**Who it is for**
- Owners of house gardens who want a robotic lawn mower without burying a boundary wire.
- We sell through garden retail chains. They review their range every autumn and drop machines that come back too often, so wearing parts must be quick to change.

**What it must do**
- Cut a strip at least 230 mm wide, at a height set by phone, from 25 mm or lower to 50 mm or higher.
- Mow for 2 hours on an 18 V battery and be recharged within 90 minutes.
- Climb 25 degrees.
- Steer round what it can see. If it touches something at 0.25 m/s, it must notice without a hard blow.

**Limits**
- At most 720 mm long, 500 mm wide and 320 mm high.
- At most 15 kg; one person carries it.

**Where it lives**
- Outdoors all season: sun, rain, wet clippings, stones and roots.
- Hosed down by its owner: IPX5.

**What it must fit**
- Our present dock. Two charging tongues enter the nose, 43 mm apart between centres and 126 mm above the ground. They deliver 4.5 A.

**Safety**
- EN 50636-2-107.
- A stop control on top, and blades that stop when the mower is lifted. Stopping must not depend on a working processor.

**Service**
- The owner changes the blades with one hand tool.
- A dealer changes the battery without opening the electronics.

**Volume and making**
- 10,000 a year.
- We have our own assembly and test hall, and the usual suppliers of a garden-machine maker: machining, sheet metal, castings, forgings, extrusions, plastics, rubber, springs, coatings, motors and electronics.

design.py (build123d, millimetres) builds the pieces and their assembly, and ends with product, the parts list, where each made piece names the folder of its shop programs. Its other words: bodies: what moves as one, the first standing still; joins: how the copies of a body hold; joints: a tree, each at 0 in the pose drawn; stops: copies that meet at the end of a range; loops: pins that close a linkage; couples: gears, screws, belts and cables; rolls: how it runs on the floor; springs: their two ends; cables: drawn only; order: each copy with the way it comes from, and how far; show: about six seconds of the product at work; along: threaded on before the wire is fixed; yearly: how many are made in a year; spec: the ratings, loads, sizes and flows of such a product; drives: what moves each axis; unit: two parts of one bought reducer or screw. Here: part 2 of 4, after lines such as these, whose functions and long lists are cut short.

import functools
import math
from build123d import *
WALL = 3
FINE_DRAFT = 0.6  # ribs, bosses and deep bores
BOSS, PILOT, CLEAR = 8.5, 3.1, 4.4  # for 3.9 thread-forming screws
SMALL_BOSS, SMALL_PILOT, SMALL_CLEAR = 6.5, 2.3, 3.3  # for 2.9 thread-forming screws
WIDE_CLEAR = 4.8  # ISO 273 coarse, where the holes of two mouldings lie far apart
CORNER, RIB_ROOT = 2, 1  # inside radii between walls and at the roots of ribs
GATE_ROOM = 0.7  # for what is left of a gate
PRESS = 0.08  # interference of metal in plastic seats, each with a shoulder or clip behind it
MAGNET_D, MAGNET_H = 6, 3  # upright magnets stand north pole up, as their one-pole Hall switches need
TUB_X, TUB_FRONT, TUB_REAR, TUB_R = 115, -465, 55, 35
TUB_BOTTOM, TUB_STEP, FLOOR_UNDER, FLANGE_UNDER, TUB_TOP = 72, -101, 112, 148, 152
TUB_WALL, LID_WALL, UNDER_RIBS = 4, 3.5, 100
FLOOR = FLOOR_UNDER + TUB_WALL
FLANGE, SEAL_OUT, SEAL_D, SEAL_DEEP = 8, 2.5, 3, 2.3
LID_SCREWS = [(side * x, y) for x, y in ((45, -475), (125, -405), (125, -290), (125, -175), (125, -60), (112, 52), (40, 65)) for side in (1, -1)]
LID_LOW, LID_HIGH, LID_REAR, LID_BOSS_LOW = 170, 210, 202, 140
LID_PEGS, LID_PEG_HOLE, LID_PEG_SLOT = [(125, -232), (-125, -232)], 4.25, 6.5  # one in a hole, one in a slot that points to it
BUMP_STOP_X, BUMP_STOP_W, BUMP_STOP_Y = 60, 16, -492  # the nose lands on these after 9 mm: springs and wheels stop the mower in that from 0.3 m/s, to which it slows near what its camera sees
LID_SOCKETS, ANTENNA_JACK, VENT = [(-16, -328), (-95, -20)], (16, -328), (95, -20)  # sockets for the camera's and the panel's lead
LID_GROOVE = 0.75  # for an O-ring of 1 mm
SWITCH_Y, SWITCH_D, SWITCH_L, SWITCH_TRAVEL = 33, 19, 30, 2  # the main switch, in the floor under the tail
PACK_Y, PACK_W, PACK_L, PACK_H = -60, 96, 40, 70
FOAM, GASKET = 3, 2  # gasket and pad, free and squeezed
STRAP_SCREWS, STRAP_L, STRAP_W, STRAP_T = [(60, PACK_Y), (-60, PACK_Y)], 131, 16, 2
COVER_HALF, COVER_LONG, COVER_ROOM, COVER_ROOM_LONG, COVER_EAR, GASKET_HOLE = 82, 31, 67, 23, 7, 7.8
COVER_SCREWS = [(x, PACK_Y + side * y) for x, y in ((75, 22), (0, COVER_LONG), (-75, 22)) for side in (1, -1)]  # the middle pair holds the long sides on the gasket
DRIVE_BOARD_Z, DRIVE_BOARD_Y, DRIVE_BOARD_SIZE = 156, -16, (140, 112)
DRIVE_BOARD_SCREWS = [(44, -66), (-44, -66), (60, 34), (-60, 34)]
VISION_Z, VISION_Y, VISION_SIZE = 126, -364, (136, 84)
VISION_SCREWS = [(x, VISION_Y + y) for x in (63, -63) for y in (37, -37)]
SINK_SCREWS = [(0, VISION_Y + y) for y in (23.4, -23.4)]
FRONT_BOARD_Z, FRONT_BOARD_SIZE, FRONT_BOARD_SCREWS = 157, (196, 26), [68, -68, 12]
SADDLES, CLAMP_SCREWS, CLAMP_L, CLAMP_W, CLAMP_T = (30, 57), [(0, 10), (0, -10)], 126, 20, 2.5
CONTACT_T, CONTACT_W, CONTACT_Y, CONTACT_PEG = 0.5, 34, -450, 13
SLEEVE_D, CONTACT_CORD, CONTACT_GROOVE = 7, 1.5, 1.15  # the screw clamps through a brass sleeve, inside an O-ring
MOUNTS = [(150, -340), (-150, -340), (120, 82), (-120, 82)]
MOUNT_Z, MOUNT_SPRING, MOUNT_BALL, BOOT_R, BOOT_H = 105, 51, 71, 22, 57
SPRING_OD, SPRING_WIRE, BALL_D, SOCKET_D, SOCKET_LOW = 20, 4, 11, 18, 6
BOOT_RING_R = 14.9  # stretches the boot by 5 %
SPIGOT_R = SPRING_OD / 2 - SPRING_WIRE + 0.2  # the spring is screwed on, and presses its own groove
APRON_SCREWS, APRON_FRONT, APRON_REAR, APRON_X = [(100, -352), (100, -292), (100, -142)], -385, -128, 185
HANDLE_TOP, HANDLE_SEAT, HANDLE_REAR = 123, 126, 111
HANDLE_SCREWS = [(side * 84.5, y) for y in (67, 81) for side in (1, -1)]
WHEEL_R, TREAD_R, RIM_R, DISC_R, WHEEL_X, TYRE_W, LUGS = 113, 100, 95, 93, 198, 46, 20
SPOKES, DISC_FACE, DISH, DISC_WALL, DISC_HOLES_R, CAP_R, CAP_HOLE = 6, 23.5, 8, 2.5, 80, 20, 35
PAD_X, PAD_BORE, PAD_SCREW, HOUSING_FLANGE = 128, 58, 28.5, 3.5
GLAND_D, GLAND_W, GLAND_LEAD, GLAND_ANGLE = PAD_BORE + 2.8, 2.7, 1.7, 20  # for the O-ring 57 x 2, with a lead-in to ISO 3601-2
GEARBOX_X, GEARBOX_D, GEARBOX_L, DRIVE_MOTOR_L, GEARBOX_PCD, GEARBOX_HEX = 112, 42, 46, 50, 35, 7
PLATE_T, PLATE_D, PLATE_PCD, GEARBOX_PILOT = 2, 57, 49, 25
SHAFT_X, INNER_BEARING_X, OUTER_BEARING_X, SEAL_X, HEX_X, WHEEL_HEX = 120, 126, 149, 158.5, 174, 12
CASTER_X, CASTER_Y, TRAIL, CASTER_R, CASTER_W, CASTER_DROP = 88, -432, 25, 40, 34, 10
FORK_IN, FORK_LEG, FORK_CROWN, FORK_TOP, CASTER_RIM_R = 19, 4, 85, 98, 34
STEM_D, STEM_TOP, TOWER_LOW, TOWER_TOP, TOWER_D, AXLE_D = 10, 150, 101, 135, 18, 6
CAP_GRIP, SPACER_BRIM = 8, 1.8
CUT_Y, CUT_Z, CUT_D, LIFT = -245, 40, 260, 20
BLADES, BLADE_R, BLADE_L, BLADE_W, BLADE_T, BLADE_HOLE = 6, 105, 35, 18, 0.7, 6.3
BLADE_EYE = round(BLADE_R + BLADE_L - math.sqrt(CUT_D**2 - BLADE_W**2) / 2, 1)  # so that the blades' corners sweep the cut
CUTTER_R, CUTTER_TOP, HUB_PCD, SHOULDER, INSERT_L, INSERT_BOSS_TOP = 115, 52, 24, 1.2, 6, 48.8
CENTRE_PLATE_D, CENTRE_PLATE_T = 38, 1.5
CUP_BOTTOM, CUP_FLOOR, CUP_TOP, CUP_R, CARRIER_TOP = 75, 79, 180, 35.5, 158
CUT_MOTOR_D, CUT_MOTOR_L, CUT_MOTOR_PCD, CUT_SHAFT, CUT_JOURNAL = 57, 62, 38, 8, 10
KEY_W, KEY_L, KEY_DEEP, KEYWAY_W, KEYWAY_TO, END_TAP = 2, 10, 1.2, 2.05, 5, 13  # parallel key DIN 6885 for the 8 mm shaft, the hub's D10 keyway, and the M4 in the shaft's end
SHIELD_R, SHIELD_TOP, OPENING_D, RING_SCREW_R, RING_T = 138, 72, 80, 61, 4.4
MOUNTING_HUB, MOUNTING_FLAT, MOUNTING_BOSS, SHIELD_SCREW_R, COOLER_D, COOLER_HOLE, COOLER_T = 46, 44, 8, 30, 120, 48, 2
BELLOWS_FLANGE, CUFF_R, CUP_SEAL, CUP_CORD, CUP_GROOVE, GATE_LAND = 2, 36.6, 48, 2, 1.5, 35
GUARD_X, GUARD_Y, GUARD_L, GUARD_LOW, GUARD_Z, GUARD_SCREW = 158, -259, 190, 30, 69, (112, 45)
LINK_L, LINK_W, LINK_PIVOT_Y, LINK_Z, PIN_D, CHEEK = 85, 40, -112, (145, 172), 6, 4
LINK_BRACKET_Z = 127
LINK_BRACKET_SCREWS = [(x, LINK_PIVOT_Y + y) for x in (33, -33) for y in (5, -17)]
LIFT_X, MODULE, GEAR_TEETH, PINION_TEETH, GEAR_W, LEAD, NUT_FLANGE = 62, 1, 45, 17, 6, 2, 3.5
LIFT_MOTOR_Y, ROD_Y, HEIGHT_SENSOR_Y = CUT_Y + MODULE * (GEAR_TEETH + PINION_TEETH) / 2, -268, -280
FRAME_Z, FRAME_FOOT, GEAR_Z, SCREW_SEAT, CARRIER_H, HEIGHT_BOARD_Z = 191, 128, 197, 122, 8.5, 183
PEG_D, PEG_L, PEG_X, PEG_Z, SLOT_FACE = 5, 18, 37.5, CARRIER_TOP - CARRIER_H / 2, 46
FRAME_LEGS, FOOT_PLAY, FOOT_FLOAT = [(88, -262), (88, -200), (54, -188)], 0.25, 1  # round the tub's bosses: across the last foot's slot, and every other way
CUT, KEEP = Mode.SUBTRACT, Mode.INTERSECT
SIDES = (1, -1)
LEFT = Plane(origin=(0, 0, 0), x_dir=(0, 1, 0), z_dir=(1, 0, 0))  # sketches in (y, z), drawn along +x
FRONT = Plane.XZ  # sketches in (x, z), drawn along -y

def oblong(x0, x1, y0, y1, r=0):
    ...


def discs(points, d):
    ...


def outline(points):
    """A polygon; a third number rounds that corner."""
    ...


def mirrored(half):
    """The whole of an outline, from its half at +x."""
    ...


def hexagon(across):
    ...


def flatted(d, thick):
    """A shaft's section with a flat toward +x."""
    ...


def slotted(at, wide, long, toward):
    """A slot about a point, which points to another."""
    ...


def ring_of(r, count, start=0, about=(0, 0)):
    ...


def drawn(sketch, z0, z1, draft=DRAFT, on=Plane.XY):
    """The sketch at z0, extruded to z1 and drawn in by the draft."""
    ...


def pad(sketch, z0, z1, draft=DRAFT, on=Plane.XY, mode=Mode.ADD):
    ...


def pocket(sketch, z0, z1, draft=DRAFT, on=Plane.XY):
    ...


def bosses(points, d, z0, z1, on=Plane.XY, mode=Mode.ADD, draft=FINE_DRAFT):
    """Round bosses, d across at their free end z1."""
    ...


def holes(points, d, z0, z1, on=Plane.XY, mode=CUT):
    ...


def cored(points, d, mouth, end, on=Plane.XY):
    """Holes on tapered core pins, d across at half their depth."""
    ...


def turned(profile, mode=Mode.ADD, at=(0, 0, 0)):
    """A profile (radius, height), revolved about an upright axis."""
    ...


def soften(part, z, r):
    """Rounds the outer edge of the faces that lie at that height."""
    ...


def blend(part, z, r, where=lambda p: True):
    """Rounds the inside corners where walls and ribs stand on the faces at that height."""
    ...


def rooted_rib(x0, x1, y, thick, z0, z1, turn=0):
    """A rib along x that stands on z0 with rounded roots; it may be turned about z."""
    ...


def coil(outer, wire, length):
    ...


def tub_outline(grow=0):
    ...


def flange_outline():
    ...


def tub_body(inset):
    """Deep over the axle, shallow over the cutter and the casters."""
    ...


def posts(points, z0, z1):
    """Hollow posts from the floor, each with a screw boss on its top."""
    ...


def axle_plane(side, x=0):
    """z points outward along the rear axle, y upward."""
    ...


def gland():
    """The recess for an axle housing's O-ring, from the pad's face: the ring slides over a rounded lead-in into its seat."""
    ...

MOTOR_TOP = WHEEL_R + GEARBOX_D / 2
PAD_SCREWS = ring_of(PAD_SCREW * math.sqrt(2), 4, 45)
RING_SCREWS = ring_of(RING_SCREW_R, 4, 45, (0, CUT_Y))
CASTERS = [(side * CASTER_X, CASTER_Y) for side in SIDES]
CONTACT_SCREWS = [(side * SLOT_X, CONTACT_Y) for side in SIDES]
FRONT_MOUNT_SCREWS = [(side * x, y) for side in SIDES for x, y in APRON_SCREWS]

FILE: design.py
@functools.cache
def make_tub():
    low_floor, roof = TUB_BOTTOM + TUB_WALL, TUB_BOTTOM + PACK_H + GASKET
    bay = lambda grow: oblong(-PACK_W / 2 - grow, PACK_W / 2 + grow, PACK_Y - PACK_L / 2 - grow, PACK_Y + PACK_L / 2 + grow, 3 + grow)
    at_bay = lambda p: abs(p.X) < PACK_W and abs(p.Y - PACK_Y) < 30
    with BuildPart() as tub:
        add(tub_body(0))
        pad(flange_outline(), FLANGE_UNDER, TUB_TOP, 0)
        blend(tub, FLANGE_UNDER, 1.5)
        with BuildPart():  # the lid's and the handle's bosses
            for side in SIDES:
                pad(oblong(side * 76, side * 93, 45, 88, 6), FLANGE_UNDER, TUB_TOP, 0)
                pad(oblong(side * 82.9, side * 86.1, 50, 81), FLANGE_UNDER, HANDLE_SEAT, FINE_DRAFT)
                pad(oblong(side * BUMP_STOP_X - BUMP_STOP_W / 2, side * BUMP_STOP_X + BUMP_STOP_W / 2, BUMP_STOP_Y, TUB_FRONT, 4), FLANGE_UNDER, TUB_TOP, 0)
                pad(oblong(side * BUMP_STOP_X - 1.3, side * BUMP_STOP_X + 1.3, BUMP_STOP_Y + 3, TUB_FRONT + 2), FLANGE_UNDER, LID_BOSS_LOW)
            bosses(HANDLE_SCREWS, BOSS, FLANGE_UNDER, HANDLE_SEAT)
            bosses(LID_SCREWS, BOSS, FLANGE_UNDER, LID_BOSS_LOW)
            for x, y in LID_SCREWS:  # a gusset from each boss to the wall
                inward = math.atan2(min(max(y, TUB_FRONT + TUB_R), TUB_REAR - TUB_R) - y, min(max(x, TUB_R - TUB_X), TUB_X - TUB_R) - x)
                pad(oblong(0, 13, -1.3, 1.3).moved(Pos(x, y) * Rot(0, 0, math.degrees(inward))), FLANGE_UNDER, LID_BOSS_LOW)
        for side in SIDES:  # pads for the axle housings
            bosses([(0, 0)], PAD_BORE + 7.5, TUB_X - WALL, PAD_X, axle_plane(side))
            bosses(PAD_SCREWS, BOSS, TUB_X - WALL, PAD_X, axle_plane(side))
        add(tub_body(TUB_WALL), mode=CUT)
        pocket(tub_outline(-TUB_WALL), FLANGE_UNDER, TUB_TOP, 0)
        pocket(tub_outline(SEAL_OUT + 1.9) - tub_outline(SEAL_OUT - 1.9), TUB_TOP, TUB_TOP - SEAL_DEEP, 0)
        cored(LID_SCREWS, PILOT, TUB_TOP, LID_BOSS_LOW)
        for x, y in LID_PEGS:  # these place the lid before it meets its seal
            turned([(0, 0), (2, 0), (1.95, LID_WALL + 1), (1.2, LID_WALL + 3), (0, LID_WALL + 3)], at=(x, y, TUB_TOP))
        cored(HANDLE_SCREWS, PILOT, HANDLE_SEAT, HANDLE_SEAT + 11)
        cored(HANDLE_SCREWS, 4.2, TUB_TOP, HANDLE_SEAT + 11)
        for side in SIDES:
            bosses([(0, 0)], PAD_BORE, PAD_X, TUB_X - 10, axle_plane(side), CUT)
            add(gland().moved(axle_plane(side, PAD_X).location), mode=CUT)
            cored(PAD_SCREWS, PILOT, PAD_X, PAD_X - 13, axle_plane(side))
        # the battery's bay, open below
        pad(bay(2 + WALL), low_floor, roof + WALL)
        blend(tub, low_floor, 1.5, at_bay)
        pocket(bay(2), TUB_BOTTOM, roof)
        blend(tub, roof, 1.5, at_bay)
        pocket(oblong(-12, 12, PACK_Y - 19, PACK_Y - 5, 4), roof, roof + WALL)
        bosses(STRAP_SCREWS + COVER_SCREWS, BOSS, low_floor, TUB_BOTTOM + 15)
        # supports of the three boards
        bosses(DRIVE_BOARD_SCREWS[:2], SMALL_BOSS, roof + WALL, DRIVE_BOARD_Z)
        cored(DRIVE_BOARD_SCREWS[:2], SMALL_PILOT, DRIVE_BOARD_Z, roof + WALL)
        posts([(x, CASTER_Y) for x in FRONT_BOARD_SCREWS], FLOOR, FRONT_BOARD_Z)
        bosses(VISION_SCREWS + SINK_SCREWS, SMALL_BOSS, FLOOR, VISION_Z)
        cored(VISION_SCREWS + SINK_SCREWS, SMALL_PILOT, VISION_Z, FLOOR - 1)
        # saddles under the two gear motors, and posts for their clamp
        with BuildPart():
            for x in (side * x for side in SIDES for x in SADDLES):
                pad(oblong(x - 1.7, x + 1.7, -24, 24), low_floor, WHEEL_R - 6, FINE_DRAFT)
            holes([(0, WHEEL_R)], GEARBOX_D, -70, 70, LEFT)
        posts(CLAMP_SCREWS, low_floor, MOTOR_TOP)
        # the cutter's opening, and the seats of its links and its lift
        holes([(0, CUT_Y)], OPENING_D, FLOOR_UNDER, FLOOR)
        bosses(RING_SCREWS + FRONT_MOUNT_SCREWS, BOSS, FLOOR, FLOOR_UNDER + 14)
        cored(RING_SCREWS + FRONT_MOUNT_SCREWS, PILOT, FLOOR_UNDER, FLOOR_UNDER + 11.5)
        bosses(LINK_BRACKET_SCREWS, BOSS, FLOOR, LINK_BRACKET_Z)
        cored(LINK_BRACKET_SCREWS, PILOT, LINK_BRACKET_Z, FLOOR - 1)
        bosses(FRAME_LEGS, BOSS, FLOOR, FRAME_FOOT)
        cored(FRAME_LEGS, PILOT, FRAME_FOOT, FLOOR - 1)
        bosses([(LIFT_X, CUT_Y)], 13, FLOOR, SCREW_SEAT)
        holes([(LIFT_X, CUT_Y)], 8 - PRESS, FLOOR, SCREW_SEAT)
        bosses([(LIFT_X, ROD_Y)], 12, FLOOR, CARRIER_TOP - CARRIER_H - LIFT)
        holes([(LIFT_X, ROD_Y)], 5.94, FLOOR, CARRIER_TOP)
        # caster towers and their ribs
        bosses(CASTERS, TOWER_D, FLOOR, TOWER_TOP)
        bosses(CASTERS, TOWER_D, FLOOR_UNDER, TOWER_LOW)
        for x, y in CASTERS:
            pad(oblong(x - 1.1, x + 1.1, y - 27.8, y + 24), FLOOR, TOWER_TOP - CAP_GRIP - 1)
            pad(oblong(x - math.copysign(12, x), x + math.copysign(24, x), y - 1.1, y + 1.1), FLOOR, TOWER_TOP - CAP_GRIP - 1)
        for mouth, way in ((TOWER_LOW, 1), (TOWER_TOP, -1)):
            holes(CASTERS, 12 - PRESS, mouth, mouth + way * 8)
            cored(CASTERS, 11.5, mouth + way * 8, (TOWER_LOW + TOWER_TOP) / 2)
        for side in SIDES:  # stiffening ribs under the shallow floor
            pad(oblong(side * 74.5, side * 77.5, -404, TUB_STEP + 1), FLOOR_UNDER, UNDER_RIBS)
            for front, rear in ((-404, CUT_Y - 77), (CUT_Y + 77, TUB_STEP + 1)):
                pad(oblong(side * 23.5, side * 26.5, front, rear), FLOOR_UNDER, UNDER_RIBS)
        for y in (-403, -363, CUT_Y - 78, CUT_Y + 78, -135):
            pad(oblong(-76, 76, y - 1.5, y + 1.5), FLOOR_UNDER, UNDER_RIBS)
        blend(tub, FLOOR_UNDER, RIB_ROOT, lambda p: abs(p.X) < 80 and p.Y > -410)
        with BuildPart():  # and on both floors
            for side in SIDES:
                for y in (-160, -310):
                    rooted_rib(side * 36, side * 112.5, y, 2.6, FLOOR, FLOOR + 9)
                rooted_rib(-410, -106, side * 74, 2.6, FLOOR, FLOOR + 6, 90)
                for x, front, rear in ((30, PACK_Y + PACK_L / 2 + 4, 51), (90, TUB_STEP + 2, 45)):
                    rooted_rib(front, rear, side * x, 2.6, low_floor, low_floor + 7, 90)
            for x0, x1, y in ((-108, 108, -88), (-88, -28, 40), (28, 88, 40)):
                rooted_rib(x0, x1, y, 3, low_floor, low_floor + 12)
        posts(DRIVE_BOARD_SCREWS[2:], low_floor, DRIVE_BOARD_Z)  # the drive board's rear supports, against the last ribs
        cored(STRAP_SCREWS + COVER_SCREWS, PILOT, TUB_BOTTOM, TUB_BOTTOM + 13)
        cored([(0, SWITCH_Y)], SWITCH_D + 0.3, TUB_BOTTOM, low_floor)
        holes(CONTACT_SCREWS, SLEEVE_D + 0.15, FLOOR_UNDER, FLOOR)
        holes(CONTACT_SCREWS, SLEEVE_D + 3.8, FLOOR_UNDER, FLOOR_UNDER + CONTACT_GROOVE)
        bosses([(x, y + CONTACT_PEG) for x, y in CONTACT_SCREWS], 3.7, FLOOR_UNDER, FLOOR_UNDER - 2.5)
    return tub.part


def lid_body(inset):
    with BuildPart() as body:
        pad(tub_outline(-inset), TUB_TOP, LID_LOW - inset, 3)
        soften(body, LID_LOW - inset, 6 - inset)
        for half, front, rear, top in ((103, -311, -96, LID_HIGH), (82, -130, 48, LID_REAR)):
            with BuildPart() as dome:
                pad(oblong(inset - half, half - inset, front + inset, rear - inset, 20 - inset), LID_LOW - 5, top - inset, 2)
                soften(dome, top - inset, 7 - inset)
    return body.part


def make_lid():
    with BuildPart() as lid:
        add(lid_body(0))
        pad(flange_outline(), TUB_TOP, TUB_TOP + LID_WALL, 0)
        add(lid_body(LID_WALL), mode=CUT)
        for y in (-355, -382, -409):  # ribs under the flat front
            rooted_rib(WALL - TUB_X, TUB_X - WALL, y, 2.4, LID_LOW - LID_WALL, LID_LOW - 9)
        for x in (-68, -22, 22, 68):  # and on it
            pad(oblong(x - 1.3, x + 1.3, -420, -345 if abs(x) < 40 else -309), LID_LOW, LID_LOW + 6)
        blend(lid, TUB_TOP + LID_WALL, CORNER)
        blend(lid, LID_LOW, RIB_ROOT)
        blend(lid, LID_REAR, 0.8, lambda p: abs(p.X) < 1 and p.Y < -90)
        holes(LID_SCREWS, WIDE_CLEAR, TUB_TOP, TUB_TOP + LID_WALL)
        holes(LID_PEGS[:1], LID_PEG_HOLE, TUB_TOP, TUB_TOP + LID_WALL)
        pocket(slotted(LID_PEGS[1], LID_PEG_HOLE, LID_PEG_SLOT, LID_PEGS[0]), TUB_TOP, TUB_TOP + LID_WALL, 0)
        holes(LID_SOCKETS + [VENT], 12.3, LID_LOW - LID_WALL, LID_LOW)
        holes([ANTENNA_JACK], 6.5, LID_LOW - LID_WALL, LID_LOW)
        holes(LID_SOCKETS, 14.6, LID_LOW - LID_WALL, LID_LOW - LID_WALL + LID_GROOVE)  # recesses for their O-rings
        holes([ANTENNA_JACK], 8.9, LID_LOW - LID_WALL, LID_LOW - LID_WALL + LID_GROOVE)
        holes([VENT], 14.6, LID_LOW - LID_GROOVE, LID_LOW)
    return lid.part


def make_lid_seal():
    with BuildPart() as seal:
        pad(tub_outline(SEAL_OUT + SEAL_D / 2) - tub_outline(SEAL_OUT - SEAL_D / 2), 0, SEAL_D, 0)
        fillet(seal.edges().group_by(Axis.Z)[0] + seal.edges().group_by(Axis.Z)[-1], SEAL_D * 0.45)
    return seal.part


def make_battery():
    with BuildPart() as pack:
        pad(oblong(-PACK_W / 2, PACK_W / 2, -PACK_L / 2, PACK_L / 2, 9), 0, PACK_H, 0)
        fillet(pack.edges().group_by(Axis.Z)[0] + pack.edges().group_by(Axis.Z)[-1], 1.5)
        pad(oblong(-9, 9, -16, -8, 1), PACK_H, PACK_H + 6, 0)  # keyed socket
    return pack.part


def make_battery_pad():
    with BuildPart() as foam:
        pad(oblong(-40, 40, -4, 16), 0, FOAM, 0)
    return foam.part


def make_battery_strap():
    with BuildPart() as strap:
        pad(oblong(-STRAP_L / 2, STRAP_L / 2, -STRAP_W / 2, STRAP_W / 2, 4), -STRAP_T, 0, 0)
        holes([(x, 0) for x, y in STRAP_SCREWS], 4.5, -STRAP_T, 0)
    return strap.part


COVER_HOLES = [(x, y - PACK_Y) for x, y in COVER_SCREWS]
COVER_QUARTER = [(COVER_HALF, COVER_LONG, 8), (2 * COVER_EAR, COVER_LONG, 4), (COVER_EAR, COVER_LONG + COVER_EAR, 4)]  # with an ear for the middle screw
COVER_OUTLINE = mirrored([(x, -y, r) for x, y, r in COVER_QUARTER[::-1]] + COVER_QUARTER)


def make_battery_gasket():
    with BuildPart() as gasket:
        pad(outline(COVER_OUTLINE), -FOAM, 0, 0)
        pocket(oblong(-COVER_ROOM, COVER_ROOM, -COVER_ROOM_LONG, COVER_ROOM_LONG, 5), -FOAM, 0, 0)
        holes(COVER_HOLES, GASKET_HOLE, -FOAM, 0)
    return gasket.part


def make_battery_cover():
    with BuildPart() as cover:
        pad(outline(COVER_OUTLINE), -GASKET, -GASKET - WALL)
        pad(oblong(-COVER_ROOM - WALL, COVER_ROOM + WALL, -COVER_ROOM_LONG - WALL, COVER_ROOM_LONG + WALL, 8), -GASKET, -9)
        soften(cover, -9, 3)
        pocket(oblong(-COVER_ROOM, COVER_ROOM, -COVER_ROOM_LONG, COVER_ROOM_LONG, 5), -GASKET, -6)
        bosses(COVER_HOLES, 7.4, -GASKET, 0)  # these set the gasket's squeeze
        holes(COVER_HOLES, CLEAR, -9, 0)
    return cover.part


CONTACT_RUN = (19, 16, 19, 22, 3)  # behind the screw, ahead of it, the riser, the slope, the nose; the slope spans the slot, so that a tongue at any height wipes it
CONTACT_BEND, CONTACT_TURNS = 2, (75, -115, -40)


def make_contact():
    """Charging contact: its origin is the screw's hole, on the face that lies against the tub."""
    back, ahead, *legs = CONTACT_RUN
    with BuildPart() as contact:
        with BuildSketch(LEFT):
            with BuildLine():
                at, way, middle = Vector(back, -CONTACT_T / 2), Vector(-1, 0), CONTACT_BEND + CONTACT_T / 2
                for length, turn in zip((back + ahead, *legs), (*CONTACT_TURNS, 0)):
                    at = Line(at, at + way * length) @ 1
                    if turn:
                        arc = JernArc(at, way, middle, -turn)
                        at, way = arc @ 1, arc % 1
                offset(amount=CONTACT_T / 2, kind=Kind.INTERSECTION)
            make_face()
        extrude(amount=CONTACT_W / 2, both=True)
        holes([(0, 0)], 4.3, -1, 0)
        holes([(0, CONTACT_PEG)], 4, -1, 0)
    return contact.part


# ---- shell mounts and handle
def mount_foot(x, y, z):
    """A seat for one mount: a spigot for the spring and a ring for the boot."""
    turned([(3.5, 0), (SPIGOT_R, 0), (SPIGOT_R, 7), (5.2, 8), (3.6, 8)], at=(x, y, z))
    turned([(BOOT_RING_R - 2.2, 0), (BOOT_RING_R, 0), (BOOT_RING_R, 3), (BOOT_RING_R - 2.1, 3)], at=(x, y, z))


@functools.cache
def make_left_apron():
    """Closes the gap between tub and shell beside the cutter, and carries a front mount."""
    low, inner = MOUNT_Z - TUB_WALL, TUB_X - 2
    plan = lambda inset: outline([(inner, APRON_FRONT + inset), (APRON_X - 12 - inset, APRON_FRONT + inset, 12 - inset), (APRON_X - inset, APRON_FRONT + 60), (APRON_X - inset, APRON_REAR - inset, 12 - inset), (inner, APRON_REAR - inset)])
    with BuildPart() as apron:
        pad(plan(0), low - 12, MOUNT_Z)
        pocket(plan(TUB_WALL) + oblong(inner - 5, inner + 5, APRON_FRONT + TUB_WALL, APRON_REAR - TUB_WALL), low - 12, low)
        pocket(outline([(inner - 1, low - 13), (inner + 54.2, low - 13), (inner + 47.9, low), (inner - 1, low)]), -APRON_REAR - 1, -APRON_FRONT + 1, 0, FRONT)
        pad(outline([(88, FLOOR_UNDER), (inner + 3.8, FLOOR_UNDER), (inner + 4.1, low), (inner, low), (inner - 0.3, FLOOR_UNDER - TUB_WALL), (88, FLOOR_UNDER - TUB_WALL)]), -APRON_REAR, -APRON_FRONT, 0, FRONT)
        blend(apron, FLOOR_UNDER - TUB_WALL, CORNER)
        blend(apron, low, CORNER)
        for y in (-372, -305, -245, -190, -136):  # gussets
            with BuildPart():
                pad(oblong(inner + 2, APRON_X - 18, y - 1.2, y + 1.2), MOUNT_Z, FLOOR_UNDER)
                pad(outline([(inner, MOUNT_Z), (APRON_X - 18, MOUNT_Z), (APRON_X - 18, MOUNT_Z + 2), (inner + 3.5, FLOOR_UNDER - 1), (inner, FLOOR_UNDER - 1)]), -y - 2, -y + 2, 0, FRONT, KEEP)
        blend(apron, MOUNT_Z, RIB_ROOT)
        for y in (-275, -218, -163):  # let clippings fall through
            for x in (135, 151, 167):
                pocket(oblong(x - 3, x + 3, y - 20, y + 20, 2.9), low, MOUNT_Z)
        mount_foot(*MOUNTS[0], MOUNT_Z)
        holes(APRON_SCREWS, CLEAR, low, FLOOR_UNDER)
    return apron.part


def make_right_apron():
    with BuildPart() as apron:
        add(make_left_apron())
        mirror(about=Plane.YZ, mode=Mode.REPLACE)
    return apron.part


def handle_bar(inset):
    rear, front = HANDLE_REAR - inset, HANDLE_REAR - 15 + inset
    return outline(mirrored([(53 - inset * 0.3, rear, 22), (93 - inset, 88.5 - inset * 0.6), (93 - inset, 72 + inset * 1.7), (49.5 + inset * 0.3, front, 10)]))


def make_handle():
    """The carrying bar, with a hollow block at each end that takes the tub's bosses, and the rear mounts' seats."""
    low, (x, y) = MOUNT_Z - TUB_WALL, MOUNTS[2]
    with BuildPart() as handle:
        pad(handle_bar(0), low, HANDLE_TOP)
        soften(handle, HANDLE_TOP, 3.5)
        for side in SIDES:
            pad(oblong(side * 72, side * 97, 57, 91, 4), low, FLANGE_UNDER - 0.5)
            pocket(oblong(side * 76, side * 93, 50, 87, 1.5), FLANGE_UNDER, HANDLE_SEAT)
            pad(discs([(side * x, y)], 2 * BOOT_R) + oblong(side * 93, side * x, 57.5, 90.5), low, MOUNT_Z, 0)
            for rib_y in (59.2, 88.8):  # gussets under the seat
                with BuildPart():
                    pad(oblong(side * 89, side * x, rib_y - 1.4, rib_y + 1.4), low, low - 8)
                    pad(outline([(side * 88, low), (side * 88, low - 8), (side * 100, low - 8), (side * (x - 0.5), low)]), -rib_y - 2, -rib_y + 2, 0, FRONT, KEEP)
            mount_foot(side * x, y, MOUNT_Z)
        pocket(handle_bar(TUB_WALL), low, HANDLE_TOP - TUB_WALL)
        for side in SIDES:
            pocket(oblong(side * 76, side * 93, 61, 87, 1.5), low, HANDLE_SEAT - TUB_WALL)
        blend(handle, HANDLE_TOP - TUB_WALL, CORNER)
        holes(HANDLE_SCREWS, CLEAR, HANDLE_SEAT - TUB_WALL, HANDLE_SEAT)
    return handle.part


def make_mount_spring():
    return coil(SPRING_OD, SPRING_WIRE, MOUNT_SPRING)


def make_mount_post():
    r, ball = SPIGOT_R, MOUNT_BALL - MOUNT_SPRING
    with BuildPart() as post:
        turned([(0, -8), (r - 0.8, -8), (r, -7), (r, 0), (SPRING_OD / 2, 0), (10.5, 0.3), (10.5, 3.4), (5.2, 4.4), (3.6, 13), (3.6, ball), (0, ball)])
        with Locations((0, 0, ball)):
            Sphere(BALL_D / 2, rotation=(0, 0, 90))
        turned([(0, -8), (3.3, -8), (3.1, 3), (2, 13), (1.8, ball + 2), (0, ball + 2.5)], CUT)
    return post.part


def make_mount_boot():
    folds, pitch = 10, 4.8
    wave = [(BOOT_R - 2.2 * (k % 2 == 0), 3.5 + pitch * k / 2) for k in range(2 * folds + 1)]
    with BuildPart() as boot:
        turned([(20.2, 0), *wave, (17.5, BOOT_H - 2.2), (9.9, BOOT_H - 2.2), (9.9, BOOT_H - 3.9), (16.7, BOOT_H - 3.9), *[(r - 1.6, z) for r, z in wave[:0:-1]], (18, 3.5), (17.4, 3), (BOOT_RING_R - 0.72, 3), (BOOT_RING_R - 0.72, 0)])
    return boot.part


def make_mount_socket():
    """Rubber socket that a post's ball snaps into; the tube backs its throat, and a toothed ring shuts it in. Its origin is the ball's centre."""
    r = SOCKET_D / 2 + 0.3
    with BuildPart() as socket:
        turned([(0, 7.5), (r - 4.5, 7.5), (r - 1.9, 3), (r - 1.6, -1), (r, -1), (r, -SOCKET_LOW), (6.2, -SOCKET_LOW), (4.8, -3), (0, -3)])
        Sphere(BALL_D / 2 + 0.05, mode=CUT)
    return socket.part


def make_socket_ring():
    with BuildPart() as ring:
        add(washer(12.6, SOCKET_D + PRESS, 0.3))
        holes(ring_of(SOCKET_D / 2 + 0.6, 8), 3.4, 0, 0.3)
    return ring.part


# ---- drive units, with z outward along the axle
GEARBOX_SCREWS, PLATE_SCREWS = ring_of(GEARBOX_PCD / 2, 4, 45), ring_of(PLATE_PCD / 2, 4)


def make_drive_motor():
    """Brushless motor with Hall sensors on a three-stage planetary gearbox; its origin is the gearbox's face."""
    r, end = GEARBOX_D / 2, -GEARBOX_L - DRIVE_MOTOR_L
    with BuildPart() as motor:
        turned([(4.6, 2), (GEARBOX_PILOT / 2, 2), (GEARBOX_PILOT / 2, 0), (r - 0.5, 0), (r, -0.5), (r, -10), (r - 0.5, -10.5), (r, -11), (r, 5 - GEARBOX_L), (r - 1, 4.5 - GEARBOX_L), (r - 1, -GEARBOX_L),
                (r, -GEARBOX_L - 0.5), (r, end + 9), (r - 1.5, end + 8.5), (r - 1.5, end + 1), (r - 2.5, end), (0, end), (0, -12), (4.6, -12)])
        holes(GEARBOX_SCREWS, 4, -8, 0)
        pad(oblong(-7, 7, 17, 24).rotate(Axis.Z, 45), end + 1, end + 8, 0)  # socket
    return motor.part


def make_drive_output():
    with BuildPart() as output:
        turned([(0, -11.9), (4.55, -11.9), (4.55, 7), (0, 7)])
        pad(hexagon(GEARBOX_HEX - 0.06), 7, 18, 0)
    return output.part


def make_motor_plate():
    with BuildPart() as plate:
        pad(discs([(0, 0)], PLATE_D), 0, PLATE_T, 0)
        holes([(0, 0)], GEARBOX_PILOT + 0.2, 0, PLATE_T)
        holes(GEARBOX_SCREWS, 4.4, 0, PLATE_T)
        holes(PLATE_SCREWS, SMALL_CLEAR, 0, PLATE_T)
    return plate.part


CLAMP = mirrored([(8, -17, 4), (14, -CLAMP_W / 2, 4), (CLAMP_L / 2, -CLAMP_W / 2, 4), (CLAMP_L / 2, CLAMP_W / 2, 4), (14, CLAMP_W / 2, 4), (8, 17, 4)])


def make_motor_clamp():
    """Holds the tails of both gear motors down in their saddles."""
    with BuildPart() as clamp:
        pad(outline(CLAMP), 0, CLAMP_T, 0)
        holes(CLAMP_SCREWS, 3.4, 0, CLAMP_T)
    return clamp.part

def make_axle_housing():
    """Holds two 6001 bearings and a 15 x 30 seal; its origin is the face that bears on the tub's pad."""
    inner, outer, seal, foot = INNER_BEARING_X - PAD_X, OUTER_BEARING_X - PAD_X, SEAL_X - PAD_X, GEARBOX_X + PLATE_T - PAD_X
    spigot, half, seat = PAD_BORE / 2 - 0.15, PAD_SCREW + 5.5, (28 - PRESS) / 2
    shoulder = GLAND_D / 2 - 0.1  # pushes the O-ring past the tub's lead-in
    with BuildPart() as housing:
        pad(oblong(-half, half, -half, half, 6), 0, HOUSING_FLANGE)
        turned([(0, inner), (17.3, inner), (17.5, 0, 1.5), (20, 0), (20, HOUSING_FLANGE), (17.7, HOUSING_FLANGE, CORNER), (17.3, seal + 7.5), (0, seal + 7.5)])
        turned([(spigot - 2.9, foot), (spigot - 0.8, foot), (spigot - 0.2, foot + 1), (spigot, -GLAND_LEAD, 0.3), (shoulder - 0.1, -GLAND_LEAD), (shoulder, 0, 0.5),
                (shoulder + 1, 0), (shoulder + 1, 1), (spigot - 5, 1), (spigot - 5, 0), (spigot - 3.1, 0, 1.5)])
        for turn in range(0, 360, 90):  # bosses for the motor plate
            with BuildPart() as boss:
                pad(oblong(19.9, spigot - 1.6, -5, 5), 0, 1, 0)
                pad(discs(PLATE_SCREWS[:1], 6.5) + oblong(PLATE_PCD / 2, spigot - 1.6, -3.25, 3.25), 0, foot, FINE_DRAFT)
                blend(boss, 0, RIB_ROOT, lambda p: p.X < spigot - 2)
                add(boss.part.rotate(Axis.Z, turn), mode=Mode.REPLACE)
        for turn in (0, 90):  # gussets
            with BuildPart():
                rooted_rib(1 - half, half - 1, 0, 3, HOUSING_FLANGE, seal, turn)
                turned([(0, 3.5), (half - 2, 3.5), (17, seal), (0, seal)], KEEP)
        turned([(0, inner), (14.5, inner), (seat, inner + 0.5), (seat, inner + 8), (12.8, inner + 8), (13, outer), (seat, outer), (seat, outer + 7.3), (14.4, outer + 8),
                (14.88, seal), (15, seal + 7), (15.4, seal + 7.5), (0, seal + 7.5)], CUT)
        holes(PAD_SCREWS, CLEAR, 0, HOUSING_FLANGE)
        cored(PLATE_SCREWS, SMALL_PILOT, foot, -1)
    return housing.part


SHAFT_L, SHAFT_COLLAR, SHAFT_GROOVE = WHEEL_X - SHAFT_X, OUTER_BEARING_X + 8 - SHAFT_X, INNER_BEARING_X - 1.1 - SHAFT_X
SHAFT_SOCKET, SHAFT_TAP = 11, 16


def make_wheel_shaft():
    """Journal for two 6001 bearings, a land for the seal and a 12 mm hexagon for the wheel; its origin is the inner end."""
    with BuildPart() as shaft:
        turned([(0, 0), (5.5, 0), (6, 0.5), (6, SHAFT_GROOVE), (5.75, SHAFT_GROOVE), (5.75, SHAFT_GROOVE + 1.1), (6, SHAFT_GROOVE + 1.1), (6, SHAFT_COLLAR), (7, SHAFT_COLLAR), (7.5, SHAFT_COLLAR + 1.2), (7.5, HEX_X - SHAFT_X), (0, HEX_X - SHAFT_X)])
        with BuildPart():
            pad(hexagon(WHEEL_HEX), HEX_X - SHAFT_X, SHAFT_L, 0)
            turned([(0, 0), (7.5, 0), (7.5, SHAFT_L - 1.8), (5.7, SHAFT_L), (0, SHAFT_L)], KEEP)
        pocket(hexagon(GEARBOX_HEX), 0, SHAFT_SOCKET, 0)
        turned([(0, 0), (3.5, 0), (3.5, SHAFT_SOCKET + 2), (0, SHAFT_SOCKET + 3.3)], CUT)
        turned([(0, SHAFT_L), (3, SHAFT_L), (3, SHAFT_L - SHAFT_TAP), (2.5, SHAFT_L - SHAFT_TAP), (2.5, SHAFT_L - SHAFT_TAP - 3), (0, SHAFT_L - SHAFT_TAP - 3.9)], CUT)  # M6
    return shaft.part


def make_shaft_seal():
    with BuildPart() as seal:
        turned([(14.5, 7), (15, 6.3), (15, 0.7), (14.5, 0), (13, 0), (13, 5), (9.6, 5), (9.9, 0.4), (9.1, 0.4), (7.5, 2), (8.9, 5), (7.5, 6.5), (9, 7)])
    return seal.part


def make_circlip():
    with BuildPart() as clip:
        with BuildSketch():
            with Locations((0, 0.4)):
                Circle(7.2)
            add(discs([(-3.3, -6.6), (3.3, -6.6)], 3.6))
            Circle(5.75, mode=CUT)
            add(oblong(-1.6, 1.6, -10, 0), mode=CUT)
        extrude(amount=1)
    return clip.part


DISC_SCREWS = ring_of(DISC_HOLES_R, SPOKES // 2, -90)
RIM_IN, RIM_OUT, RIM_TOWER = -TYRE_W / 2 + 1, DISC_FACE - DISC_WALL, 8
TYRE_LIP = DISC_R + 0.3
DISC_GATE = TYRE_LIP - GATE_ROOM


def make_wheel_rim():
    """Its origin is the middle of the tread, where the shaft ends."""
    web, thick = RIM_IN + 6, 4
    with BuildPart() as rim:
        turned([(0, RIM_IN), (10.5, RIM_IN), (10.7, web - thick, 1.5), (RIM_R - 4.2, web - thick, 1.5), (RIM_R - 4, RIM_IN), (RIM_R, RIM_IN), (RIM_R - 0.45, RIM_OUT), (RIM_R - 3.6, RIM_OUT), (RIM_R - 4, web), (10.2, web), (9.8, WALL), (0, WALL)])
        for k in range(SPOKES):
            pad(oblong(8, RIM_R - 2, -1.4, 1.4).rotate(Axis.Z, 360 * k / SPOKES), web, 1, FINE_DRAFT)
        turned([(48.6, web), (51.4, web), (51.1, 1), (48.9, 1)])
        bosses(DISC_SCREWS, 11.5, web, RIM_TOWER)
        blend(rim, web, 1.5)
        bosses(DISC_SCREWS, 7, web - thick, RIM_TOWER - WALL, mode=CUT)
        holes(DISC_SCREWS, SMALL_CLEAR, 0, RIM_TOWER)
        pocket(hexagon(WHEEL_HEX + 0.15), RIM_IN, 0, 0)
        holes([(0, 0)], 6.5, 0, WALL)
    return rim.part


def make_tyre():
    """Two staggered rows of pointed lugs."""
    half = TYRE_W / 2
    lug = [(TREAD_R - 2, -6.5), (TREAD_R + 3, -3.8), (WHEEL_R, -1.2, 0.9), (WHEEL_R, 1.2, 0.9), (TREAD_R + 3, 3.8), (TREAD_R - 2, 6.5)]
    with BuildPart() as tyre:
        turned([(0, -half), (TREAD_R - 1.6, -half), (TREAD_R - 0.5, 1.2 - half), (TREAD_R, 0), (TREAD_R - 0.5, half - 1.2), (TREAD_R - 1.6, half), (0, half)])
        for side, start in ((1, -90), (-1, -90 + 180 / LUGS)):
            one = drawn(outline(lug), 0, side * (half - 0.5), FINE_DRAFT)[0]
            add([one.rotate(Axis.Z, start + 360 * k / LUGS) for k in range(LUGS)])
        turned([(0, -half), (RIM_R, -half), (RIM_R, RIM_IN), (RIM_R - 0.45, RIM_OUT), (TYRE_LIP, RIM_OUT), (TYRE_LIP + 0.1, half), (0, half)], CUT)
    return tyre.part


def disc_form(low):
    """The wheel disc's face, lowered by low: a dish, six raised spokes and a hub."""
    top, floor = DISC_FACE - low, DISC_FACE - DISH - low
    dish = [(83, top), (62, floor, 40), (29 - low * 0.6, floor, 7 + low), (22.5 - low * 0.6, top + 1, 3.5 - low), (0, top + 1)]
    with BuildPart() as form:
        turned([(0, 0), (DISC_R, 0), (DISC_R, top - 0.8), (DISC_R - 1.5, top), *dish] if not low else [(0, 0), (DISC_R + 1, 0), (DISC_R + 1, top), *dish])
        root = outline([(29 + low / 2, -11.5 + low / 2), (87, -22.5 + low / 2), (87, 22.5 - low / 2), (29 + low / 2, 11.5 - low / 2)]).moved(Pos(0, 0, floor - 1))
        crown = outline([(46 + low / 4, -9 + low / 2), (87, -17.5 + low / 2), (87, 17.5 - low / 2), (46 + low / 4, 9 - low / 2)]).moved(Pos(0, 0, top))
        spoke = Solid.make_loft([root.wire(), crown.wire()], ruled=True)
        add([spoke.rotate(Axis.Z, -90 + 360 * k / SPOKES) for k in range(SPOKES)])
    return form.part


def make_wheel_disc():
    with BuildPart() as disc:
        add(disc_form(0))
        add(disc_form(DISC_WALL), mode=CUT)
        bosses(DISC_SCREWS, 6, RIM_OUT + 0.5, RIM_TOWER)
        cored(DISC_SCREWS, SMALL_PILOT, RIM_TOWER, DISC_FACE)
        holes([(0, 0)], CAP_HOLE, 0, DISC_FACE + 1)
        pocket(oblong(DISC_GATE, DISC_R + 1, -12, 12), RIM_OUT, DISC_FACE, 0)  # a flat keeps the gate off the tyre's lip
    return disc.part


def make_hub_cap():
    """Snaps into the wheel disc; its origin is the face that it sits on."""
    r = CAP_HOLE / 2 - 0.1
    with BuildPart() as cap:
        turned([(0, 2.5), (12, 2.3), (CAP_R - 0.8, 1.6), (CAP_R, 0.9), (CAP_R, 0), (r, 0), (r, -2.6), (r + 0.55, -2.6), (r + 0.55, -3), (r - 0.5, -5.5), (r - 1.3, -5.5), (r - 1.5, 0.2), (0, 0.7)])
    return cap.part


# ---- casters: the fork's origin is on the swivel axis at the floor, the wheel's at its centre
STEM_GROOVE = TOWER_TOP + 1 + CASTER_DROP
STEM = [(0, FORK_CROWN), (4.4, FORK_CROWN), (STEM_D / 2 - 0.02, FORK_CROWN + 1), (STEM_D / 2 - 0.02, FORK_TOP), (8, FORK_TOP), (8, TOWER_LOW - 1), (STEM_D / 2 - 0.02, TOWER_LOW - 1), (STEM_D / 2 - 0.02, STEM_TOP - 0.6), (4.4, STEM_TOP), (0, STEM_TOP)]


def make_caster_fork():
    out, leg = FORK_IN + FORK_LEG, [(-14, FORK_CROWN), (-12, FORK_CROWN - 10, 20), (TRAIL - 6, CASTER_R - 8, 6), (TRAIL + 8, CASTER_R - 8, 7), (TRAIL + 12, FORK_CROWN)]
    with BuildPart() as fork:
        pad(outline(leg), -out, out, 0, LEFT)
        pad(oblong(-out, out, -30, 60), FORK_CROWN, 20, FINE_DRAFT, mode=KEEP)
        pocket(oblong(-FORK_IN - 0.2, FORK_IN + 0.2, -30, 60), 20, FORK_CROWN, FINE_DRAFT)
        pad(oblong(-out, out, -14, TRAIL + 12), FORK_CROWN, FORK_CROWN + FORK_LEG)
        bosses([(0, 0)], 17.5, FORK_CROWN + FORK_LEG, FORK_TOP)
        with BuildPart():  # gussets
            pad(oblong(-1.5, 1.5, 0, TRAIL + 8), FORK_CROWN + FORK_LEG, FORK_TOP)
            pad(oblong(-out + 2, out - 2, -1.5, 1.5), FORK_CROWN + FORK_LEG, FORK_TOP)
            turned([(0, FORK_CROWN), (TRAIL + 20, FORK_CROWN), (8, FORK_TOP - 1), (0, FORK_TOP - 1)], KEEP)
        turned(STEM, CUT)  # it is moulded onto the stem's knurl
        holes([(TRAIL, CASTER_R)], AXLE_D + 0.1, -out, out, LEFT)
        for side in SIDES:  # lead-in for the axle
            bosses([(TRAIL, CASTER_R)], AXLE_D, side * out, side * (out - 1.2), LEFT, CUT, 35)
    return fork.part


def groove(d, z, wide):
    turned([(d / 2, z), (d, z), (d, z + wide), (d / 2, z + wide)], CUT)


def make_caster_stem():
    with BuildPart() as stem:
        turned(STEM)
        groove(8, STEM_GROOVE, 1.05)
    return stem.part


def make_caster_cap():
    """Is stretched over a tower, and keeps what comes up the stem out of the tub; its origin is the tower's top."""
    grip, room, high = TOWER_D / 2 - 0.5, TOWER_D / 2 + 0.4, STEM_TOP + MAGNET_H + 1.3 - TOWER_TOP
    with BuildPart() as cap:
        turned([(grip, -CAP_GRIP), (room + 1.6, -CAP_GRIP), (room + 1.4, high + 1.5, 2), (0, high + 1.5), (0, high), (room - 0.2, high, 0.8), (room, -0.5), (grip, -1.5)])
    return cap.part


def clevis(d, grip):
    """A headed pin's profile; its origin is under the head, and an E-clip closes the grip."""
    return [(0, -2), (d * 0.75 - 0.4, -2), (d * 0.75, -1.6), (d * 0.75, 0), (d / 2, 0), (d / 2, grip + 2.4), (d / 2 - 0.6, grip + 3), (0, grip + 3)]


AXLE_GRIP, PIN_GRIP = 2 * (FORK_IN + FORK_LEG) - 0.6, LINK_W + 2 * CHEEK + 1.8


def make_caster_axle():
    with BuildPart() as axle:
        turned(clevis(AXLE_D - 0.06, AXLE_GRIP))
        groove(5, AXLE_GRIP, 0.75)
    return axle.part


def make_caster_spacer():
    """A top hat that stays in the bore of its 608 while the wheel goes into the fork; its origin is under its brim."""
    bore = AXLE_D / 2 + 0.05
    with BuildPart() as spacer:
        turned([(bore, -6), (3.7, -6), (4.02, -5.4), (4.02, 0), (6, 0), (6, SPACER_BRIM), (bore, SPACER_BRIM)])
    return spacer.part


def make_caster_rim():
    half, r = CASTER_W / 2, CASTER_RIM_R
    side = [(11.4, half), (14, half), (14.3, 2, CORNER), (r - 3.6, 2, CORNER), (r - 3.3, half - 1), (r - 0.25, half - 1)]
    seat = [(9.7, 0), (9.9, half - 7), (11 - PRESS / 2, half - 7), (11 - PRESS / 2, half - 0.4)]
    with BuildPart() as rim:
        turned([*seat, *side, (r, 0), *[(x, -z, *corner) for x, z, *corner in (seat + side)[:0:-1]]])
    return rim.part


def make_caster_tyre():
    half, r = CASTER_W / 2, CASTER_RIM_R
    side = [(CASTER_R, 0), (CASTER_R - 0.05, 2.5), (CASTER_R - 0.5, 7), (CASTER_R - 2, 13), (CASTER_R - 4, half, 1.5), (r - 0.25, half), (r - 0.25, half - 1)]
    with BuildPart() as tyre:
        turned([*side, (r, 0), *[(p[0], -p[1], *p[2:]) for p in side[:0:-1]]])
    return tyre.part


# ---- cutting deck, with its origin on the cutter's axis at the floor
CUT_MOTOR_SCREWS, HUB_SCREWS, BLADE_PIVOTS = ring_of(CUT_MOTOR_PCD / 2, 4, 45), ring_of(HUB_PCD / 2, 3, 60), ring_of(BLADE_R, BLADES)
LUG_Y = LINK_PIVOT_Y - LINK_L - CUT_Y
SHIELD_SCREWS = ring_of(SHIELD_SCREW_R, 4)


def peg_slot():
    """Open below: the deck hangs on the peg by its weight, and rides up over a hump."""
    return outline(mirrored([(6.2, PEG_Z - 7), (6, PEG_Z + PEG_D / 2, 1)]))


def make_cutter_cup():
    with BuildPart() as cup:
        turned([(0, CUP_BOTTOM), (CUP_R - 0.9, CUP_BOTTOM), (CUP_R, CARRIER_TOP), (CUP_R - 0.25, CUP_TOP), (0, CUP_TOP)])
        for side in SIDES:  # lugs for the two links
            lug = oblong(side * (LINK_W / 2 + 0.2), side * (LINK_W / 2 + 0.4 + CHEEK), 22, LUG_Y + 7.5)
            pad(lug, CARRIER_TOP, CUP_TOP, FINE_DRAFT)
            pad(lug, CARRIER_TOP, LINK_Z[0] - 7.5, FINE_DRAFT)
        fillet(cup.edges().filter_by(GeomType.BSPLINE).filter_by(lambda e: abs((e @ 0.5).X) < LINK_W / 2 + 1), 1.5)
        for end in (PEG_Z + 6, PEG_Z - 6):  # the lug that lies on the lift's peg
            pad(oblong(28, SLOT_FACE, -9.5, 9.5, 2), CARRIER_TOP, end, FINE_DRAFT)
        pocket(peg_slot(), SLOT_FACE, CUP_R + 0.3, 0, LEFT)
        turned([(0, CUP_FLOOR), (CUP_R - 4.4, CUP_FLOOR, CORNER), (CUP_R - 3.2, CUP_TOP), (0, CUP_TOP)], CUT)
        pocket(flatted(MOUNTING_HUB + 0.4, MOUNTING_FLAT + 0.4), CUP_BOTTOM, CUP_FLOOR, FINE_DRAFT)
        pocket(oblong(-45, -25, -9, 9), CUP_TOP, CARRIER_TOP)  # passes the motor's lead
        holes([(LUG_Y, z) for z in LINK_Z], PIN_D + 0.1, -30, 30, LEFT)
    return cup.part


def make_motor_mounting():
    """Die-cast seat of the cutter motor: metal lies on metal under every screw, the cup's floor is caught between motor and rim, and the motor's heat passes through the four bosses to the cooling plate."""
    r, pilot = CUP_R - 0.1, GEARBOX_PILOT / 2 + 0.1
    with BuildPart() as mounting:
        turned([(0, CUP_BOTTOM), (r - 0.1, CUP_BOTTOM), (r, SHIELD_TOP), (13, SHIELD_TOP, 1), (12.4, CUTTER_TOP + 8), (0, CUTTER_TOP + 8)])  # its collar is a labyrinth round the hub
        pad(flatted(MOUNTING_HUB, MOUNTING_FLAT), CUP_BOTTOM, CUP_FLOOR, 2)
        pocket(oblong(GATE_LAND, CUP_R, -8, 8), SHIELD_TOP, CUP_BOTTOM, 0)
        bosses(SHIELD_SCREWS, MOUNTING_BOSS - 0.3, SHIELD_TOP, SHIELD_TOP - TUB_WALL, draft=2)
        turned([(0, CUP_FLOOR), (pilot + 0.2, CUP_FLOOR), (pilot, CUP_FLOOR - 3.2), (9.7, CUP_FLOOR - 3.2), (10.4, CUTTER_TOP + 8), (0, CUTTER_TOP + 8)], CUT)
        holes(CUT_MOTOR_SCREWS, 4.5, SHIELD_TOP, CUP_FLOOR)
        holes(SHIELD_SCREWS, 4, SHIELD_TOP - TUB_WALL, CUP_BOTTOM)  # M4
    return mounting.part


def make_cooling_plate():
    """Holds the shield up, and lies in the air that the disc whirls: 0.5 W/K, or about 35 K at the motor's full 16 W of loss."""
    with BuildPart() as plate:
        pad(discs([(0, 0)], COOLER_D), 0, COOLER_T, 0)
        holes([(0, 0)], COOLER_HOLE, 0, COOLER_T)
        holes(SHIELD_SCREWS, 4.5, 0, COOLER_T)
    return plate.part


def make_cutter_motor():
    """Brushless motor with Hall sensors, a thermistor and two sealed 6000 bearings; its origin is the flange."""
    r, bore, seal = CUT_MOTOR_D / 2, CUT_JOURNAL / 2 + 0.05, CUP_SEAL / 2
    with BuildPart() as motor:
        turned([(bore, -3), (GEARBOX_PILOT / 2 - 0.4, -3), (GEARBOX_PILOT / 2, -2.6), (GEARBOX_PILOT / 2, 0), (r - 0.5, 0), (r, 0.5), (r, 9), (r - 0.7, 9.5), (r - 0.7, CUT_MOTOR_L - 12), (r, CUT_MOTOR_L - 11.5), (r, CUT_MOTOR_L - 2),
                (r - 2, CUT_MOTOR_L), (12, CUT_MOTOR_L), (12, CUT_MOTOR_L + 3), (0, CUT_MOTOR_L + 3), (0, CUT_MOTOR_L - 2), (bore, CUT_MOTOR_L - 2), (bore, CUT_MOTOR_L - 14), (14.5, CUT_MOTOR_L - 14), (14.5, 12), (bore, 12)])
        turned([(seal, 0), (seal + 2.7, 0), (seal + 2.7, CUP_GROOVE), (seal, CUP_GROOVE)], CUT)  # the O-ring's groove
        holes(CUT_MOTOR_SCREWS, 4, 0, 8)
        pad(oblong(-25, -15, -10, 10), CUT_MOTOR_L, CUT_MOTOR_L + 6, 0)  # socket
    return motor.part


HUB_FLANGE, HUB_BOSS, HUB_SPIGOT = (34, 5), (18, 15), (14, 3)  # diameter and height of each step
SHAFT_SHOULDER, SHAFT_END = CUTTER_TOP + HUB_BOSS[1] - CUP_FLOOR, CUTTER_TOP - HUB_SPIGOT[1] + 0.5 - CUP_FLOOR
KEY_Z = SHAFT_SHOULDER - 2 - KEY_L / 2


def make_hub_key(wide=KEY_W):
    """Its origin is on the shaft's axis."""
    with BuildPart() as key:
        pad(oblong(-wide / 2, wide / 2, -KEY_L / 2, KEY_L / 2, 0.95), CUT_SHAFT / 2 - KEY_DEEP, CUT_SHAFT / 2 - KEY_DEEP + KEY_W, 0, LEFT)
    return key.part


def make_cutter_rotor():
    """The end screw draws the hub against the shaft's shoulder."""
    r, end = CUT_JOURNAL / 2, CUT_SHAFT / 2 - 0.01
    with BuildPart() as rotor:
        turned([(0, SHAFT_END), (end - 0.5, SHAFT_END), (end, SHAFT_END + 0.5), (end, SHAFT_SHOULDER), (r, SHAFT_SHOULDER), (r, 12.2), (14, 12.2), (14, CUT_MOTOR_L - 14.2), (r, CUT_MOTOR_L - 14.2), (r, CUT_MOTOR_L - 2.2), (0, CUT_MOTOR_L - 2.2)])
        add(make_hub_key(KEY_W - 0.02).moved(Pos(0, 0, KEY_Z)), mode=CUT)  # a P9 keyseat grips the key
        holes([(0, 0)], 4, SHAFT_END, SHAFT_END + END_TAP)
    return rotor.part


def make_cutter_hub():
    """Its origin is the face that the disc is screwed to."""
    (flange, thick), (boss, high), (spigot, deep) = HUB_FLANGE, HUB_BOSS, HUB_SPIGOT
    with BuildPart() as hub:
        turned([(CUT_SHAFT / 2, -deep), (spigot / 2 - 0.5, -deep), (spigot / 2, 0.5 - deep), (spigot / 2, 0), (flange / 2, 0), (flange / 2, thick), (boss / 2, thick), (boss / 2, high - 0.5), (boss / 2 - 0.5, high), (CUT_SHAFT / 2, high)])
        holes(HUB_SCREWS, 4, 0, thick)  # M4
        pocket(oblong(0, KEYWAY_TO, -KEYWAY_W / 2, KEYWAY_W / 2), -deep, high, 0)
    return hub.part


def make_cutter_disc():
    under, pad_z = CUT_Z + 3, CUT_Z + SHOULDER
    with BuildPart() as disc:
        turned([(HUB_SPIGOT[0] / 2 + 0.1, CUTTER_TOP - WALL), (40, CUTTER_TOP - WALL), (76, under), (CUTTER_R, under), (CUTTER_R - 0.07, under + 5), (CUTTER_R - 2.4, under + 5), (CUTTER_R - 2.8, under + WALL), (76.3, under + WALL), (40.3, CUTTER_TOP),
                (38.6, CUTTER_TOP), (38.4, CUTTER_TOP + 10), (36.4, CUTTER_TOP + 10), (36.2, CUTTER_TOP), (HUB_SPIGOT[0] / 2 + 0.1, CUTTER_TOP)])
        bosses(BLADE_PIVOTS, 11, under, pad_z)
        bosses(BLADE_PIVOTS, 10, under + WALL, INSERT_BOSS_TOP)
        holes(BLADE_PIVOTS, 5, pad_z, INSERT_BOSS_TOP)  # for M4 heat-set inserts, set flush from below so that the screws' shoulders bear on brass
        holes(HUB_SCREWS, CLEAR, under, CUTTER_TOP)
    return disc.part


def make_centre_plate():
    with BuildPart() as plate:
        pad(discs([(0, 0)], CENTRE_PLATE_D), 0, CENTRE_PLATE_T, 0)
        holes([(0, 0)], HUB_SPIGOT[0] + 0.5, 0, CENTRE_PLATE_T)
        holes(HUB_SCREWS, CLEAR, 0, CENTRE_PLATE_T)
    return plate.part


BLADE_BEVEL, BLADE_LAND, BLADE_CORNER = 25, 0.1, 1


def make_blade():
    """Both long edges are ground; its origin is the pivot."""
    land, run = BLADE_LAND, BLADE_T / math.tan(math.radians(BLADE_BEVEL))
    with BuildPart() as blade:
        pad(oblong(-BLADE_EYE, BLADE_L - BLADE_EYE, -BLADE_W / 2, BLADE_W / 2, BLADE_CORNER), 0, BLADE_T, 0)
        pad(outline(mirrored([(BLADE_W / 2, 0), (BLADE_W / 2, land), (BLADE_W / 2 - run, land + BLADE_T)])), -BLADE_L, BLADE_L, 0, LEFT, KEEP)
        holes([(0, 0)], BLADE_HOLE, 0, BLADE_T)
    return blade.part


RELIEF_R, RELIEF_END = 1.55, SHOULDER + 1.4  # two pitches at the thread's root, so that the shoulder seats on its insert
BLADE_SCREW = [(0, -2.8), (4.2, -2.8), (4.8, -2.2), (4.8, 0), (3, 0), (3, SHOULDER), (RELIEF_R, SHOULDER), (RELIEF_R, RELIEF_END), (2, RELIEF_END + 0.2), (2, 8.6), (1.6, 9), (0, 9)]


def make_blade_screw():
    """M4 shoulder screw; its origin is the face that the blade rests on."""
    with BuildPart() as screw:
        turned(BLADE_SCREW)
        pocket(hexagon(3), -2.8, -0.6, 0)
    return screw.part


GUARD_SCREWS = [(side * GUARD_SCREW[0], GUARD_Y - CUT_Y + way * GUARD_SCREW[1]) for side in SIDES for way in SIDES]


def make_shield():
    top, under, r, hole = SHIELD_TOP, SHIELD_TOP - TUB_WALL, SHIELD_R, COOLER_HOLE / 2
    with BuildPart() as shield:
        turned([(hole, top), (62, top), (r - 4, top - 11, 8), (r, CUT_Z + 4), (r - 3.6, CUT_Z + 4), (r - 7.2, top - 14.5, 4), (61.7, under), (hole + 0.1, under)])
        bosses(GUARD_SCREWS, BOSS, GUARD_Z - 10, GUARD_Z)
        cored(GUARD_SCREWS, PILOT, GUARD_Z, GUARD_Z - 16)
        holes(SHIELD_SCREWS, MOUNTING_BOSS + 0.3, under, top)
    return shield.part


def make_guard():
    """A slotted plate with a skirt beside the blades; its origin is under the plate, between its screws."""
    out, half, deep = GUARD_X - GUARD_SCREW[0], GUARD_L / 2, GUARD_Z - GUARD_LOW
    with BuildPart() as guard:
        pad(oblong(out - 3.6, out, -half, half), 0, -deep, FINE_DRAFT)
        pad(outline(mirrored([(half - 7, -deep), (half, 9 - deep), (half + 1, 0)])), 0, out + 1, 0, LEFT, KEEP)
        pad(outline([(-8, -58, 8), (out - 14, -half, 8), (out, -half), (out, half), (out - 14, half, 8), (-8, 58, 8)]), 0, WALL)
        blend(guard, 0, WALL / 2)
        for x, reach in ((14, 58), (29, 72)):
            for way in SIDES:
                pocket(oblong(x - 3.5, x + 3.5, way * 4, way * reach, 3.4), 0, WALL)
        holes([(0, way * GUARD_SCREW[1]) for way in SIDES], CLEAR, 0, WALL)
    return guard.part


def make_bellows():
    """EPDM of 40 Shore A, so that the deck's weight stretches it to the lowest cut. Its cuff is stretched over the cup and tied."""
    folds, low, top, grip = 3, CUP_BOTTOM + 7, FLOOR_UNDER - BELLOWS_FLANGE, CUP_R - 1.4
    wave = [(39.5 + 9.5 * (k % 2), low + 1 + (top - low - 2) * k / (2 * folds)) for k in range(2 * folds + 1)]
    with BuildPart() as bellows:
        turned([(grip, CUP_BOTTOM), (CUFF_R, CUP_BOTTOM), (CUFF_R, low - 2), (39, low - 1.5), *[(r + 1.3, z) for r, z in wave], (40.8, top), (56, top), (56, FLOOR_UNDER), (38.2, FLOOR_UNDER),
                *[(r - 1.3, z) for r, z in wave[::-1]], (37.2, low), (35, low - 0.4), (grip, low - 1.5)])
    return bellows.part


def make_cuff_tie():
    with BuildPart() as tie:
        add(washer(2 * CUFF_R - 0.4, 2 * CUFF_R + 2, 3.6))
        pad(oblong(CUFF_R + 0.5, CUFF_R + 5, -3, 3, 0.5), 0, 3.6, 0)
    return tie.part


def make_bellows_ring():
    """Its bead squeezes the bellows' flange against the tub by a quarter; its origin is the tub's underside."""
    r, seat, bead = RING_SCREW_R, -BELLOWS_FLANGE, -0.75 * BELLOWS_FLANGE
    with BuildPart() as ring:
        turned([(51.3, -RING_T), (r + 4.2, -RING_T), (r + 4.4, -10), (r + 6.8, -10), (r + 7, 0), (56.4, 0), (56.3, seat), (54.9, seat), (54.5, bead), (52.9, bead), (52.5, seat), (51.2, seat)])
        holes(ring_of(RING_SCREW_R, 4, 45), CLEAR, -5, 0)
    return ring.part
